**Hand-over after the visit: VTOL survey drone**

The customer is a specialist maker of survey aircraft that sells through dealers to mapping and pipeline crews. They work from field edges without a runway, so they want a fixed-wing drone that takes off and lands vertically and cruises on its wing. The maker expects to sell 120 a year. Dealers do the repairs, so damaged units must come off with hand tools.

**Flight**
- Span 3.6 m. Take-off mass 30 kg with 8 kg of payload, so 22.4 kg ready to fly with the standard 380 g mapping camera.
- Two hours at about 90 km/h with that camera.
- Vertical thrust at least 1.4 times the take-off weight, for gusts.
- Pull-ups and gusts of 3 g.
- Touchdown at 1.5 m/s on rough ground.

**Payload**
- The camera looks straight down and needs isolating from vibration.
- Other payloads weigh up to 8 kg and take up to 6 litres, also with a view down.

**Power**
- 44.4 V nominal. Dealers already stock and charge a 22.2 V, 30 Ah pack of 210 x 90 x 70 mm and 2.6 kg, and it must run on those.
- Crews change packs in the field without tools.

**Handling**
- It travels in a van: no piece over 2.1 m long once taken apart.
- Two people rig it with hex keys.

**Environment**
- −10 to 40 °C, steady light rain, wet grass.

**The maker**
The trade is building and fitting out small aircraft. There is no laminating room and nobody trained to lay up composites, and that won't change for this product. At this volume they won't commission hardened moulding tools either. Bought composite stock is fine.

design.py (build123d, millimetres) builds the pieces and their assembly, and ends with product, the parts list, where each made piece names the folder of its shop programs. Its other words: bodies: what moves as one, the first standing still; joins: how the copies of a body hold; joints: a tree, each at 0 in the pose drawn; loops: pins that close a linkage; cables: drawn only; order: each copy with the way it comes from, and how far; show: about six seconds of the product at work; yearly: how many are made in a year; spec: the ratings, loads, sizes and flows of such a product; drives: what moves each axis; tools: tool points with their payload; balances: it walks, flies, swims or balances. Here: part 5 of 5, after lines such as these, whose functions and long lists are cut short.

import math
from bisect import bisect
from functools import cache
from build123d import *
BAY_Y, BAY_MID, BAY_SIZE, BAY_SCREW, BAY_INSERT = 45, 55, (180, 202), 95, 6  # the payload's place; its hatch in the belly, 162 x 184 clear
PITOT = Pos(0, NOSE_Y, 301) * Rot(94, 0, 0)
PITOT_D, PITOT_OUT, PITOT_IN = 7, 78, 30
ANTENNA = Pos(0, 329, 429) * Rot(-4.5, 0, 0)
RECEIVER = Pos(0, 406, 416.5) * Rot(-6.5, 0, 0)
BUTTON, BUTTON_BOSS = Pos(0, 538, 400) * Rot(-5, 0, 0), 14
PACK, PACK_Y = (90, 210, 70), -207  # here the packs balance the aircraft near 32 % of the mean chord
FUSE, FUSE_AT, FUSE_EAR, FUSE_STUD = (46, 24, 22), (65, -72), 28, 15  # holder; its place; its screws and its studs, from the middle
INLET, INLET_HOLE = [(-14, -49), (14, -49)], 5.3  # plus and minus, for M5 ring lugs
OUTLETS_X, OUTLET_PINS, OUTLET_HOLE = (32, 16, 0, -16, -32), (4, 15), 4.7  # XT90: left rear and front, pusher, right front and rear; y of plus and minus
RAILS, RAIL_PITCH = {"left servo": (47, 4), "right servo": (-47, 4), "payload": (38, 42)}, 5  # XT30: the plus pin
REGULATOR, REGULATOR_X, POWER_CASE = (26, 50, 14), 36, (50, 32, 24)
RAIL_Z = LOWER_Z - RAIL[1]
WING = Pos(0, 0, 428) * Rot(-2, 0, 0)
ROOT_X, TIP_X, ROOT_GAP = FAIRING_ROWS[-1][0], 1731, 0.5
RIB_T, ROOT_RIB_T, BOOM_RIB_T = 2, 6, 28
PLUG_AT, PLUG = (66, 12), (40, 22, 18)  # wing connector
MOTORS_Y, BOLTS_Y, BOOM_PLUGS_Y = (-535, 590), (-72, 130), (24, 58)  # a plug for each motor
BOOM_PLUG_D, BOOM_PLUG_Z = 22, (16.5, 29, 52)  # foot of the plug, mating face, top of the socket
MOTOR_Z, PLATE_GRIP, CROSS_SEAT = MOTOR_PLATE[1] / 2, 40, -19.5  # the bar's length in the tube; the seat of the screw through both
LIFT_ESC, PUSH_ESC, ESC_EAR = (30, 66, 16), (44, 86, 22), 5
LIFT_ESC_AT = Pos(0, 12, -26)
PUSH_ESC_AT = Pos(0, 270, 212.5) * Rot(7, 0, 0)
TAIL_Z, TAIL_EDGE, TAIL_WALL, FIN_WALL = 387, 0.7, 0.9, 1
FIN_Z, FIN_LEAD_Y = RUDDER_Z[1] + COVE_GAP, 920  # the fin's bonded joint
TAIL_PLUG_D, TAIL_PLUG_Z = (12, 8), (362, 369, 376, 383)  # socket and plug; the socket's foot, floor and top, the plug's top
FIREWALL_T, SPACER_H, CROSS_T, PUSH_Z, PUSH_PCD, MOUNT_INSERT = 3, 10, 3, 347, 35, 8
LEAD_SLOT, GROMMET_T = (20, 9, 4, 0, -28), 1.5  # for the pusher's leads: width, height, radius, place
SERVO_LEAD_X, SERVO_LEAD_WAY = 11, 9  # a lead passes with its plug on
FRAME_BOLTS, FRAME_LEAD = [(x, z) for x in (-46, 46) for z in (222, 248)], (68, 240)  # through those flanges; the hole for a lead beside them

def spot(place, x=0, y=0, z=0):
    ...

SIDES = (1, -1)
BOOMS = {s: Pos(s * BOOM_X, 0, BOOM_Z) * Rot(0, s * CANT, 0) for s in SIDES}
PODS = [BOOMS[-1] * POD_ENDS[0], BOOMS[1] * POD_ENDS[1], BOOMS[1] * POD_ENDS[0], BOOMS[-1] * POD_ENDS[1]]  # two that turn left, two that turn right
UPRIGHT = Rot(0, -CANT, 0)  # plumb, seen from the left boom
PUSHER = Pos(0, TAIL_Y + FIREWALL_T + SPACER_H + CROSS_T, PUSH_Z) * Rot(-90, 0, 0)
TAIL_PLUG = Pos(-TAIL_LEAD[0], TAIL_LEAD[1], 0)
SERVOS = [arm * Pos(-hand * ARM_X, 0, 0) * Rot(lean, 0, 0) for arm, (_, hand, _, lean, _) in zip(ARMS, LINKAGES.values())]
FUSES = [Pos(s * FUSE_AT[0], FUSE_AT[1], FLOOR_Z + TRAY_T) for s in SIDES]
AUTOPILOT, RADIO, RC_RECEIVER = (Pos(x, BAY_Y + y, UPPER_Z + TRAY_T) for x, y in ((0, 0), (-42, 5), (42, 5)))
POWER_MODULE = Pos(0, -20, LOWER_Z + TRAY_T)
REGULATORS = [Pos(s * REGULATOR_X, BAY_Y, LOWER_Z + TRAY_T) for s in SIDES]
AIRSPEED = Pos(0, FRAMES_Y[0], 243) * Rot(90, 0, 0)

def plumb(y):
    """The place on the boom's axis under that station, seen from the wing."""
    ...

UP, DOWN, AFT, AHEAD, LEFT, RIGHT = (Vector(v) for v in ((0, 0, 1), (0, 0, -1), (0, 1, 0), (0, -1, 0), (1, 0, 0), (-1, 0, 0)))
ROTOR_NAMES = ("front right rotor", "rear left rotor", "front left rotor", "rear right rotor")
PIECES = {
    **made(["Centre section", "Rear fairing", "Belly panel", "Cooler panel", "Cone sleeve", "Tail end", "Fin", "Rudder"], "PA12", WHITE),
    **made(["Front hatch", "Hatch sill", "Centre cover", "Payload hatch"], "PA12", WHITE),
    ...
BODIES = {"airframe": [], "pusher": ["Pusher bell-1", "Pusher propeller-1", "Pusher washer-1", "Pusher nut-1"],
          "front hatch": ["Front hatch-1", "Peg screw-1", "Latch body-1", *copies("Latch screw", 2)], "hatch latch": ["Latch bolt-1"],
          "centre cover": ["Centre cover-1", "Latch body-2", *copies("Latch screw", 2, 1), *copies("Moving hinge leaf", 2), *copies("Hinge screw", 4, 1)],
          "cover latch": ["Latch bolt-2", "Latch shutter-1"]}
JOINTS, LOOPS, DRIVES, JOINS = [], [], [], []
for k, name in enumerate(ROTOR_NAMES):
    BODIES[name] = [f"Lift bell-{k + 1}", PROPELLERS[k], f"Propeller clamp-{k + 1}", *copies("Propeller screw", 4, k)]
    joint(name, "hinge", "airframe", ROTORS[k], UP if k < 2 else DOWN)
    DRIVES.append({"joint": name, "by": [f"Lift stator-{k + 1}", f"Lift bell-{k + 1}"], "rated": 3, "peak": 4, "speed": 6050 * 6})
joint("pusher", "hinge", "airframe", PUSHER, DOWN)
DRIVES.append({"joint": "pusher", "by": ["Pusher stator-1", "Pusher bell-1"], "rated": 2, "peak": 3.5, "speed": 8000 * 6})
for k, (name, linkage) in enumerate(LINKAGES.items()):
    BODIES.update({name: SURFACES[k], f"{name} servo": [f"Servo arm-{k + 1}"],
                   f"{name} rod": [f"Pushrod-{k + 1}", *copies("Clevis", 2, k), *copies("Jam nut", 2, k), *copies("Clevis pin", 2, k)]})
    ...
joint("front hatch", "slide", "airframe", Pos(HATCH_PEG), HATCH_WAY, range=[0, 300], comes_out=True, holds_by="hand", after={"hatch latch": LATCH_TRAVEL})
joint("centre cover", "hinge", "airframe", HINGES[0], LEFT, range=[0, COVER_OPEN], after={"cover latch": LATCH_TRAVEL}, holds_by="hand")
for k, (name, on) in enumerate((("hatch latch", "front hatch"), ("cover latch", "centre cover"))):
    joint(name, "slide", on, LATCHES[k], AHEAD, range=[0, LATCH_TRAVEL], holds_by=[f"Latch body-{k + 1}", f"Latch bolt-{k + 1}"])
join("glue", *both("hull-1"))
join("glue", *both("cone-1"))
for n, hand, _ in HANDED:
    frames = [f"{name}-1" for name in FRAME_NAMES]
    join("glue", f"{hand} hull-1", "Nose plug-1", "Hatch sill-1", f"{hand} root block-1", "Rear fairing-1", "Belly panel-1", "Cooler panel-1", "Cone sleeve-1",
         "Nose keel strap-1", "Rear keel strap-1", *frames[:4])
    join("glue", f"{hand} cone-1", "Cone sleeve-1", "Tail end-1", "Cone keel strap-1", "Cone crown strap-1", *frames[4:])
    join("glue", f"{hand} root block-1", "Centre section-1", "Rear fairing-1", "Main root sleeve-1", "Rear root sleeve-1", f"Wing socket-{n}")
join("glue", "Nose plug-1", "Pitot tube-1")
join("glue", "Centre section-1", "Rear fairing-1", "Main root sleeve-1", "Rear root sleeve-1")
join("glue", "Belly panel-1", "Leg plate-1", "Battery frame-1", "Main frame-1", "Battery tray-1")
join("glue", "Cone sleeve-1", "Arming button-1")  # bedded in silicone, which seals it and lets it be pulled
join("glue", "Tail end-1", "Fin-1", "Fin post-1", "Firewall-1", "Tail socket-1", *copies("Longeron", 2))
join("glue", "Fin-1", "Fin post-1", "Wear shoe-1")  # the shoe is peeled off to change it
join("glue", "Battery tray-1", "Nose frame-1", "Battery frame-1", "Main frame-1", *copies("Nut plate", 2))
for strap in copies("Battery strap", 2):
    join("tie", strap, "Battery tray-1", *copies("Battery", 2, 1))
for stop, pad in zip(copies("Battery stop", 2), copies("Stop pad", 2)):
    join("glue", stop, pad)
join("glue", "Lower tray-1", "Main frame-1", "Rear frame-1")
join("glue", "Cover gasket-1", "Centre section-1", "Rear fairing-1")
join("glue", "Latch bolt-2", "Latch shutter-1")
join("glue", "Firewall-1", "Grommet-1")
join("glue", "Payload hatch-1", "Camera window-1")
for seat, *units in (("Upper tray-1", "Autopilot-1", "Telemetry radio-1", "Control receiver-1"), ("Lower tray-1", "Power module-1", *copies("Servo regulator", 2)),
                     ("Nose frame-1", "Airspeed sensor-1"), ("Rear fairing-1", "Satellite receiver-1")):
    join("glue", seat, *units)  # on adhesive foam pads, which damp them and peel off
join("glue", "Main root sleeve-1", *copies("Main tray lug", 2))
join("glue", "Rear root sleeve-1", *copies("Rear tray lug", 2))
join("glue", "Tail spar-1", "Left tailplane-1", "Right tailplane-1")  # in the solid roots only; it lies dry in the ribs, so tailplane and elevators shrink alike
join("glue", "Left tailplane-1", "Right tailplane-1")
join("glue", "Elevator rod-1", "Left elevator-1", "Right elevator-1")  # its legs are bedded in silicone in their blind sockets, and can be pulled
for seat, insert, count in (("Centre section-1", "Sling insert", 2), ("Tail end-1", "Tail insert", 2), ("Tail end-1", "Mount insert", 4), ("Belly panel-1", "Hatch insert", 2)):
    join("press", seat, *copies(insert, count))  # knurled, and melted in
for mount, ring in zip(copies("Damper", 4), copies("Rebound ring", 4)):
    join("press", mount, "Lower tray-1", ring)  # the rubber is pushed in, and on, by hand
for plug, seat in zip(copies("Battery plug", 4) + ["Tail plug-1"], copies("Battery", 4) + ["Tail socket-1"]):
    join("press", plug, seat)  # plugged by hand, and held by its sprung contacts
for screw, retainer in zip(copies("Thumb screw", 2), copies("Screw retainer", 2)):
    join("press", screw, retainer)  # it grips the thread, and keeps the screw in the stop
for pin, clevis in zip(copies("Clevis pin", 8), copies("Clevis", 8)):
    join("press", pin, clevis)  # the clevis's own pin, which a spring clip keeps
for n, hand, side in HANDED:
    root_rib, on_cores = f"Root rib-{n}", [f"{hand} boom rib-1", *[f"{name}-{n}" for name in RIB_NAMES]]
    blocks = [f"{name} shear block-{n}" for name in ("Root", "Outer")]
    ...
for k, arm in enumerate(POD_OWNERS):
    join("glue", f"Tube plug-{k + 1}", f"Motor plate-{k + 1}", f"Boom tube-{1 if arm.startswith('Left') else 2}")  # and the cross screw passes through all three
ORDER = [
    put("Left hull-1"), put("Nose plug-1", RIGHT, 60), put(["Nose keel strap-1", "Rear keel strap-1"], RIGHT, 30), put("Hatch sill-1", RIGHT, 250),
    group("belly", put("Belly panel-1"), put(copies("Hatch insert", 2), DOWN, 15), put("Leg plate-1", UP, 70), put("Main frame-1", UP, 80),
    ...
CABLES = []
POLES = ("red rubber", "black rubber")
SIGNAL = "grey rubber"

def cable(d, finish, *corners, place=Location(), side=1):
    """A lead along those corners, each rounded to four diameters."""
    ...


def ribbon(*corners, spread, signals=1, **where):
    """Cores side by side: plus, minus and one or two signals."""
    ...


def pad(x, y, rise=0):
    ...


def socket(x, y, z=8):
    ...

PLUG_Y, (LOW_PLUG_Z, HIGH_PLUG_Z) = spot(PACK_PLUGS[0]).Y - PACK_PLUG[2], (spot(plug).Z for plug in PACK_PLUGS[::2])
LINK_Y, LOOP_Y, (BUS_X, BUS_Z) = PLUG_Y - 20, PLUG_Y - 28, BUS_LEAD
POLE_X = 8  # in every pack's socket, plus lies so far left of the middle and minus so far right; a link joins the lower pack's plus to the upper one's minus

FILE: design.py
for side in SIDES:
    plus_x, minus_x = (PACK[0] / 2 + s * side * POLE_X for s in SIDES)
    cable(6, POLES[0], *[(plus_x, y, LOW_PLUG_Z) for y in (PLUG_Y, LINK_Y)], *[(minus_x, y, HIGH_PLUG_Z) for y in (LINK_Y, PLUG_Y)], side=side)
    plus, minus = ([(x, PLUG_Y, z), (x, LOOP_Y, z), (BUS_X, LOOP_Y, z)] for x, z in ((plus_x, HIGH_PLUG_Z), (minus_x, LOW_PLUG_Z)))
    cable(6, POLES[0], *plus, (BUS_X, FUSE_AT[1] - 14, BUS_Z + 19), *[spot(FUSES[0], FUSE_STUD, 0, FUSE[2] + z) for z in (39, 0)], side=side)
    cable(6, POLES[0], *[spot(FUSES[0], -FUSE_STUD, 0, FUSE[2] + z) for z in (0, 54)], *[spot(POWER_MODULE, 14, y, 15) for y in (-42, -POWER_CASE[1] / 2)], side=side)
    cable(6, POLES[1], *minus, (BUS_X, -110, BUS_Z), (BUS_X, -28, BUS_Z), *[spot(POWER_MODULE, x, -8, 10) for x in (50, POWER_CASE[0] / 2)], side=side)
    for k, (motor_y, toward) in enumerate(zip(MOTORS_Y, (-1, 1))):  # to the front motor, and to the rear one
        plug_y, x = BOOM_PLUGS_Y[k], OUTLETS_X[1 - k]
        for d, colour, s, pin in ((4, POLES[0], 1, OUTLET_PINS[0]), (4, POLES[1], -1, OUTLET_PINS[1]), (2, SIGNAL, 0, None)):
            y, z = PLUG_AT[0] + toward * (13 if s else 5), PLUG_AT[1] + 5.5 * s
            root = spot(WING, ROOT_X - PLUG[2], y, z)
            if s:
                start = [pad(x, pin), pad(x, pin, 48 + 3 * s), (82, 135, 388 + 3 * s), (82, root.Y, 388 + 3 * s)]
            else:  # the throttle's lead
                start = [socket(13, 31 + 4 * toward, rise) for rise in (12, 32)]
            cable(d, colour, *start, (82, root.Y, root.Z), root, side=side)
            end = spot(plumb(plug_y), -BOOM_RIB_T / 2, 3.6 * toward * (not s), BOOM_PLUG_Z[2] - 8 + 2.8 * s)
            cable(d, colour, *[(x, y, z) for x in (ROOT_X + PLUG[2], 165)], *[(x, 41 + toward * (4 if s else 9), 12 + 3 * s) for x in (280, 320)],
                  end - Vector(40, 0, 0), end, place=WING, side=side)
            aside, drop = s or 1, 0 if s else 4.5
            cable(d, colour, *[spot(UPRIGHT, aside * x, plug_y + toward * (drop - y), z) for x, y, z in ((10, 2, 19.5), (21, -2, 12 - drop))],
                  (aside * 21.5, plug_y + 40 * toward, 1 - drop), (aside * 21.5, motor_y - 110 * toward, 1 - drop), (aside * 21.5, motor_y - 68 * toward, -3 - drop),
                  (aside * 21, motor_y - 50 * toward, -5 - drop / 2), (aside * 12, motor_y - (34 + drop) * toward, -8.5 - drop / 6), place=BOOMS[1], side=side)
    root = spot(WING, ROOT_X - PLUG[2], *PLUG_AT)
    ribbon(socket(0, 31, 12), socket(0, 31, 38), (75, root.Y, root.Z), root, spread=(0, 1.2, 0), side=side)
    servo = [spot(WING.inverse() * SERVOS[0], -SERVO_LEAD_X, y, 1.3) for y in (-46, -24)]
    ribbon(*[(x, *PLUG_AT) for x in (ROOT_X + PLUG[2], 165)], *[(x, 41, 21) for x in (285, 315)], *[(x, sum(BOOM_PLUGS_Y) / 2, 13) for x in (450, 510)],
           *[(x, 49, 12) for x in (585, 615)], (905, 63, 10), (1110, 68, 7), *servo, spread=(1.2, -1.2, 0), place=WING, side=side)
    x, y = RAILS["left servo"]
    for colour, k in zip(POLES, (0, 1)):  # through the servo regulator
        inlet, outlet = (spot(REGULATORS[0], 6 * k - 3, s * REGULATOR[1] / 2, 7) for s in SIDES)
        cable(2, colour, pad(x, y + k * RAIL_PITCH), pad(x, y + k * RAIL_PITCH, 42 + 3 * k), (x, 112, 372 + 3 * k), inlet + AFT * 10, inlet, side=side)
        cable(2.5, colour, outlet, outlet + AHEAD * 14, (77, 4 + 3 * k, 360), (77, 4 + 3 * k, 398), socket(22, 4 + 3 * k - BAY_Y, 10), side=side)
for pod in PODS:
    for x, y in ((14, 19), (14, 24), (-14, 22)):  # beside the motor plate
        cable(3, POLES[1], spot(LIFT_ESC_AT, x, y - spot(LIFT_ESC_AT).Y, LIFT_ESC[2]), (x, y, MOTOR_Z), place=pod)
for colour, (x, y), pin, s in zip(POLES, INLET, OUTLET_PINS, SIDES):
    cable(9, colour, *[spot(POWER_MODULE, x, POWER_CASE[1] / 2 + more, 14) for more in (0, 30)], pad(x, y - 30, 28), pad(x, y))
    cable(5, colour, pad(OUTLETS_X[2], pin), pad(OUTLETS_X[2], pin, 45), (8 * s, 262, 380), *[spot(PUSH_ESC_AT, 8 * s, -8, PUSH_ESC[2] + z) for z in (30, 0)])
for x in (-5, 0, 5):
    cable(4, POLES[1], *[spot(PUSH_ESC_AT, x, 32, PUSH_ESC[2] + z) for z in (0, 40)], (x + 15, 540, 310),
          *[(x + aside, y, PUSH_Z + LEAD_SLOT[4]) for aside, y in ((15, 800), (15, 1005), (0, 1040), (0, spot(PUSHER).Y))])
cable(2, SIGNAL, socket(0, 47), (0, 262, 396), *[spot(PUSH_ESC_AT, 0, -8, PUSH_ESC[2] + z) for z in (30, 0)])
ribbon(socket(-16, 47), (-16, 200, 396), (-16, 540, 350), *[spot(TAIL_PLUG, 0, 0, TAIL_PLUG_Z[0] - z) for z in (12, 0)], spread=(1.2, 0, 0))
ribbon(*[spot(TAIL_PLUG, 0, 0, TAIL_PLUG_Z[3] + z) for z in (0, 6)], (-60, 898, TAIL_Z), *[spot(SERVOS[2], SERVO_LEAD_X, y, 0) for y in (-41, -24)], spread=(1.2, -1.2, 0))
ribbon(socket(-8, 47), (-8, 200, 396), (-8, 540, 345), (0, FIN_LEAD_Y, 335), *[spot(SERVOS[3], -SERVO_LEAD_X, y, 0) for y in (-46, -24)], spread=(1.2, 0, 0))
ribbon(socket(16, 47), (16, 340, 396), spot(RECEIVER, 0, 0, -20), spot(RECEIVER), spread=(1.2, 0, 0), signals=2)
ribbon(socket(8, 47), (8, 200, 396), (8, 450, 370), spot(BUTTON, 0, 0, -30), spot(BUTTON, 0, 0, -16), spread=(1.2, 0, 0))
cable(2.5, POLES[1], spot(ANTENNA, 0, 0, -16), spot(ANTENNA, 0, 0, -30), (-42, 200, 394), spot(RADIO, 0, 26, 6))
ribbon(spot(RADIO, 0, -26, 6), socket(-42, -37, 6), socket(-22, -37, 6), spread=(0, 0, 1.2), signals=2)
ribbon(spot(RC_RECEIVER, 0, -22, 6), socket(42, -37, 6), socket(22, -37, 6), spread=(0, 0, 1.2))
ribbon(spot(POWER_MODULE, 0, -4, 24), socket(0, -93, -14), socket(0, -93), socket(0, -47), spread=(1.2, 0, 0), signals=2)
ribbon(spot(AIRSPEED, -12, 0, 5), spot(AIRSPEED, -40, 0, 5), spot(AIRSPEED, -40, -2, -24), *[(-FRAME_LEAD[0], y, FRAME_LEAD[1]) for y in (-180, -40)],
       (-77, -38, 270), (-77, -38, 396), (-12, -38, 396), socket(-12, -47), spread=(0.8, 0, 0.8), signals=2)
for colour, k in zip(POLES, (0, 1)):
    x, y = RAILS["payload"][0], RAILS["payload"][1] + k * RAIL_PITCH
    cable(2, colour, pad(x, y), pad(x, y, 25), (x + 3 * k, 250, 360), (x + 3 * k, 250, 278), (21 + 3 * k, BAY_Y + 30, 278))
cable(2, SIGNAL, socket(-22, 39), socket(-34, 39), (-66, 135, 398), (-66, 135, 288), (-32, 100, 288), (-32, BAY_Y + 30, 288))
for s in SIDES:  # pitot and static hoses
    cable(3.5, "white rubber", *[spot(PITOT, s * 1.9, 0, -PITOT_IN - z) for z in (8, 30)], *[spot(AIRSPEED, s * 5, 0, z) for z in (40, 10)])

SPIN = {name: 1440 for name in ROTOR_NAMES}
product = {
    "name": "Fixed-wing VTOL survey drone, 3.6 m",
    "yearly": 120,
    "pieces": PIECES, "bodies": BODIES, "joins": JOINS, "joints": JOINTS, "loops": LOOPS, "drives": DRIVES, "order": ORDER,
    "cables": CABLES,
    "tools": [{"on": "Payload rail-1", "at": [0, BAY_Y, RAIL_Z], "payload_kg": 8}],
    "balances": True,
    "show": [
        {"move": {"left aileron": 20, "right aileron": -20, "elevator": 20, "rudder": 25}, "seconds": 0.7},
        {"move": {"left aileron": -20, "right aileron": 20, "elevator": -20, "rudder": -25}, "seconds": 0.9},
        {"move": {**SPIN, "left aileron": 0, "right aileron": 0, "elevator": 0, "rudder": 0}, "seconds": 1.8, "steady": True},
        {"move": {**{name: 2 * turn for name, turn in SPIN.items()}, "pusher": 1440, "elevator": 8}, "seconds": 1.6, "steady": True},
        {"move": {"pusher": 2880, "left aileron": 12, "right aileron": -12, "elevator": 0, "rudder": 10}, "seconds": 1.4, "steady": True}],
    "spec": {"grams": 22400, "size": [3600, None, None], "volts": 44.4}}
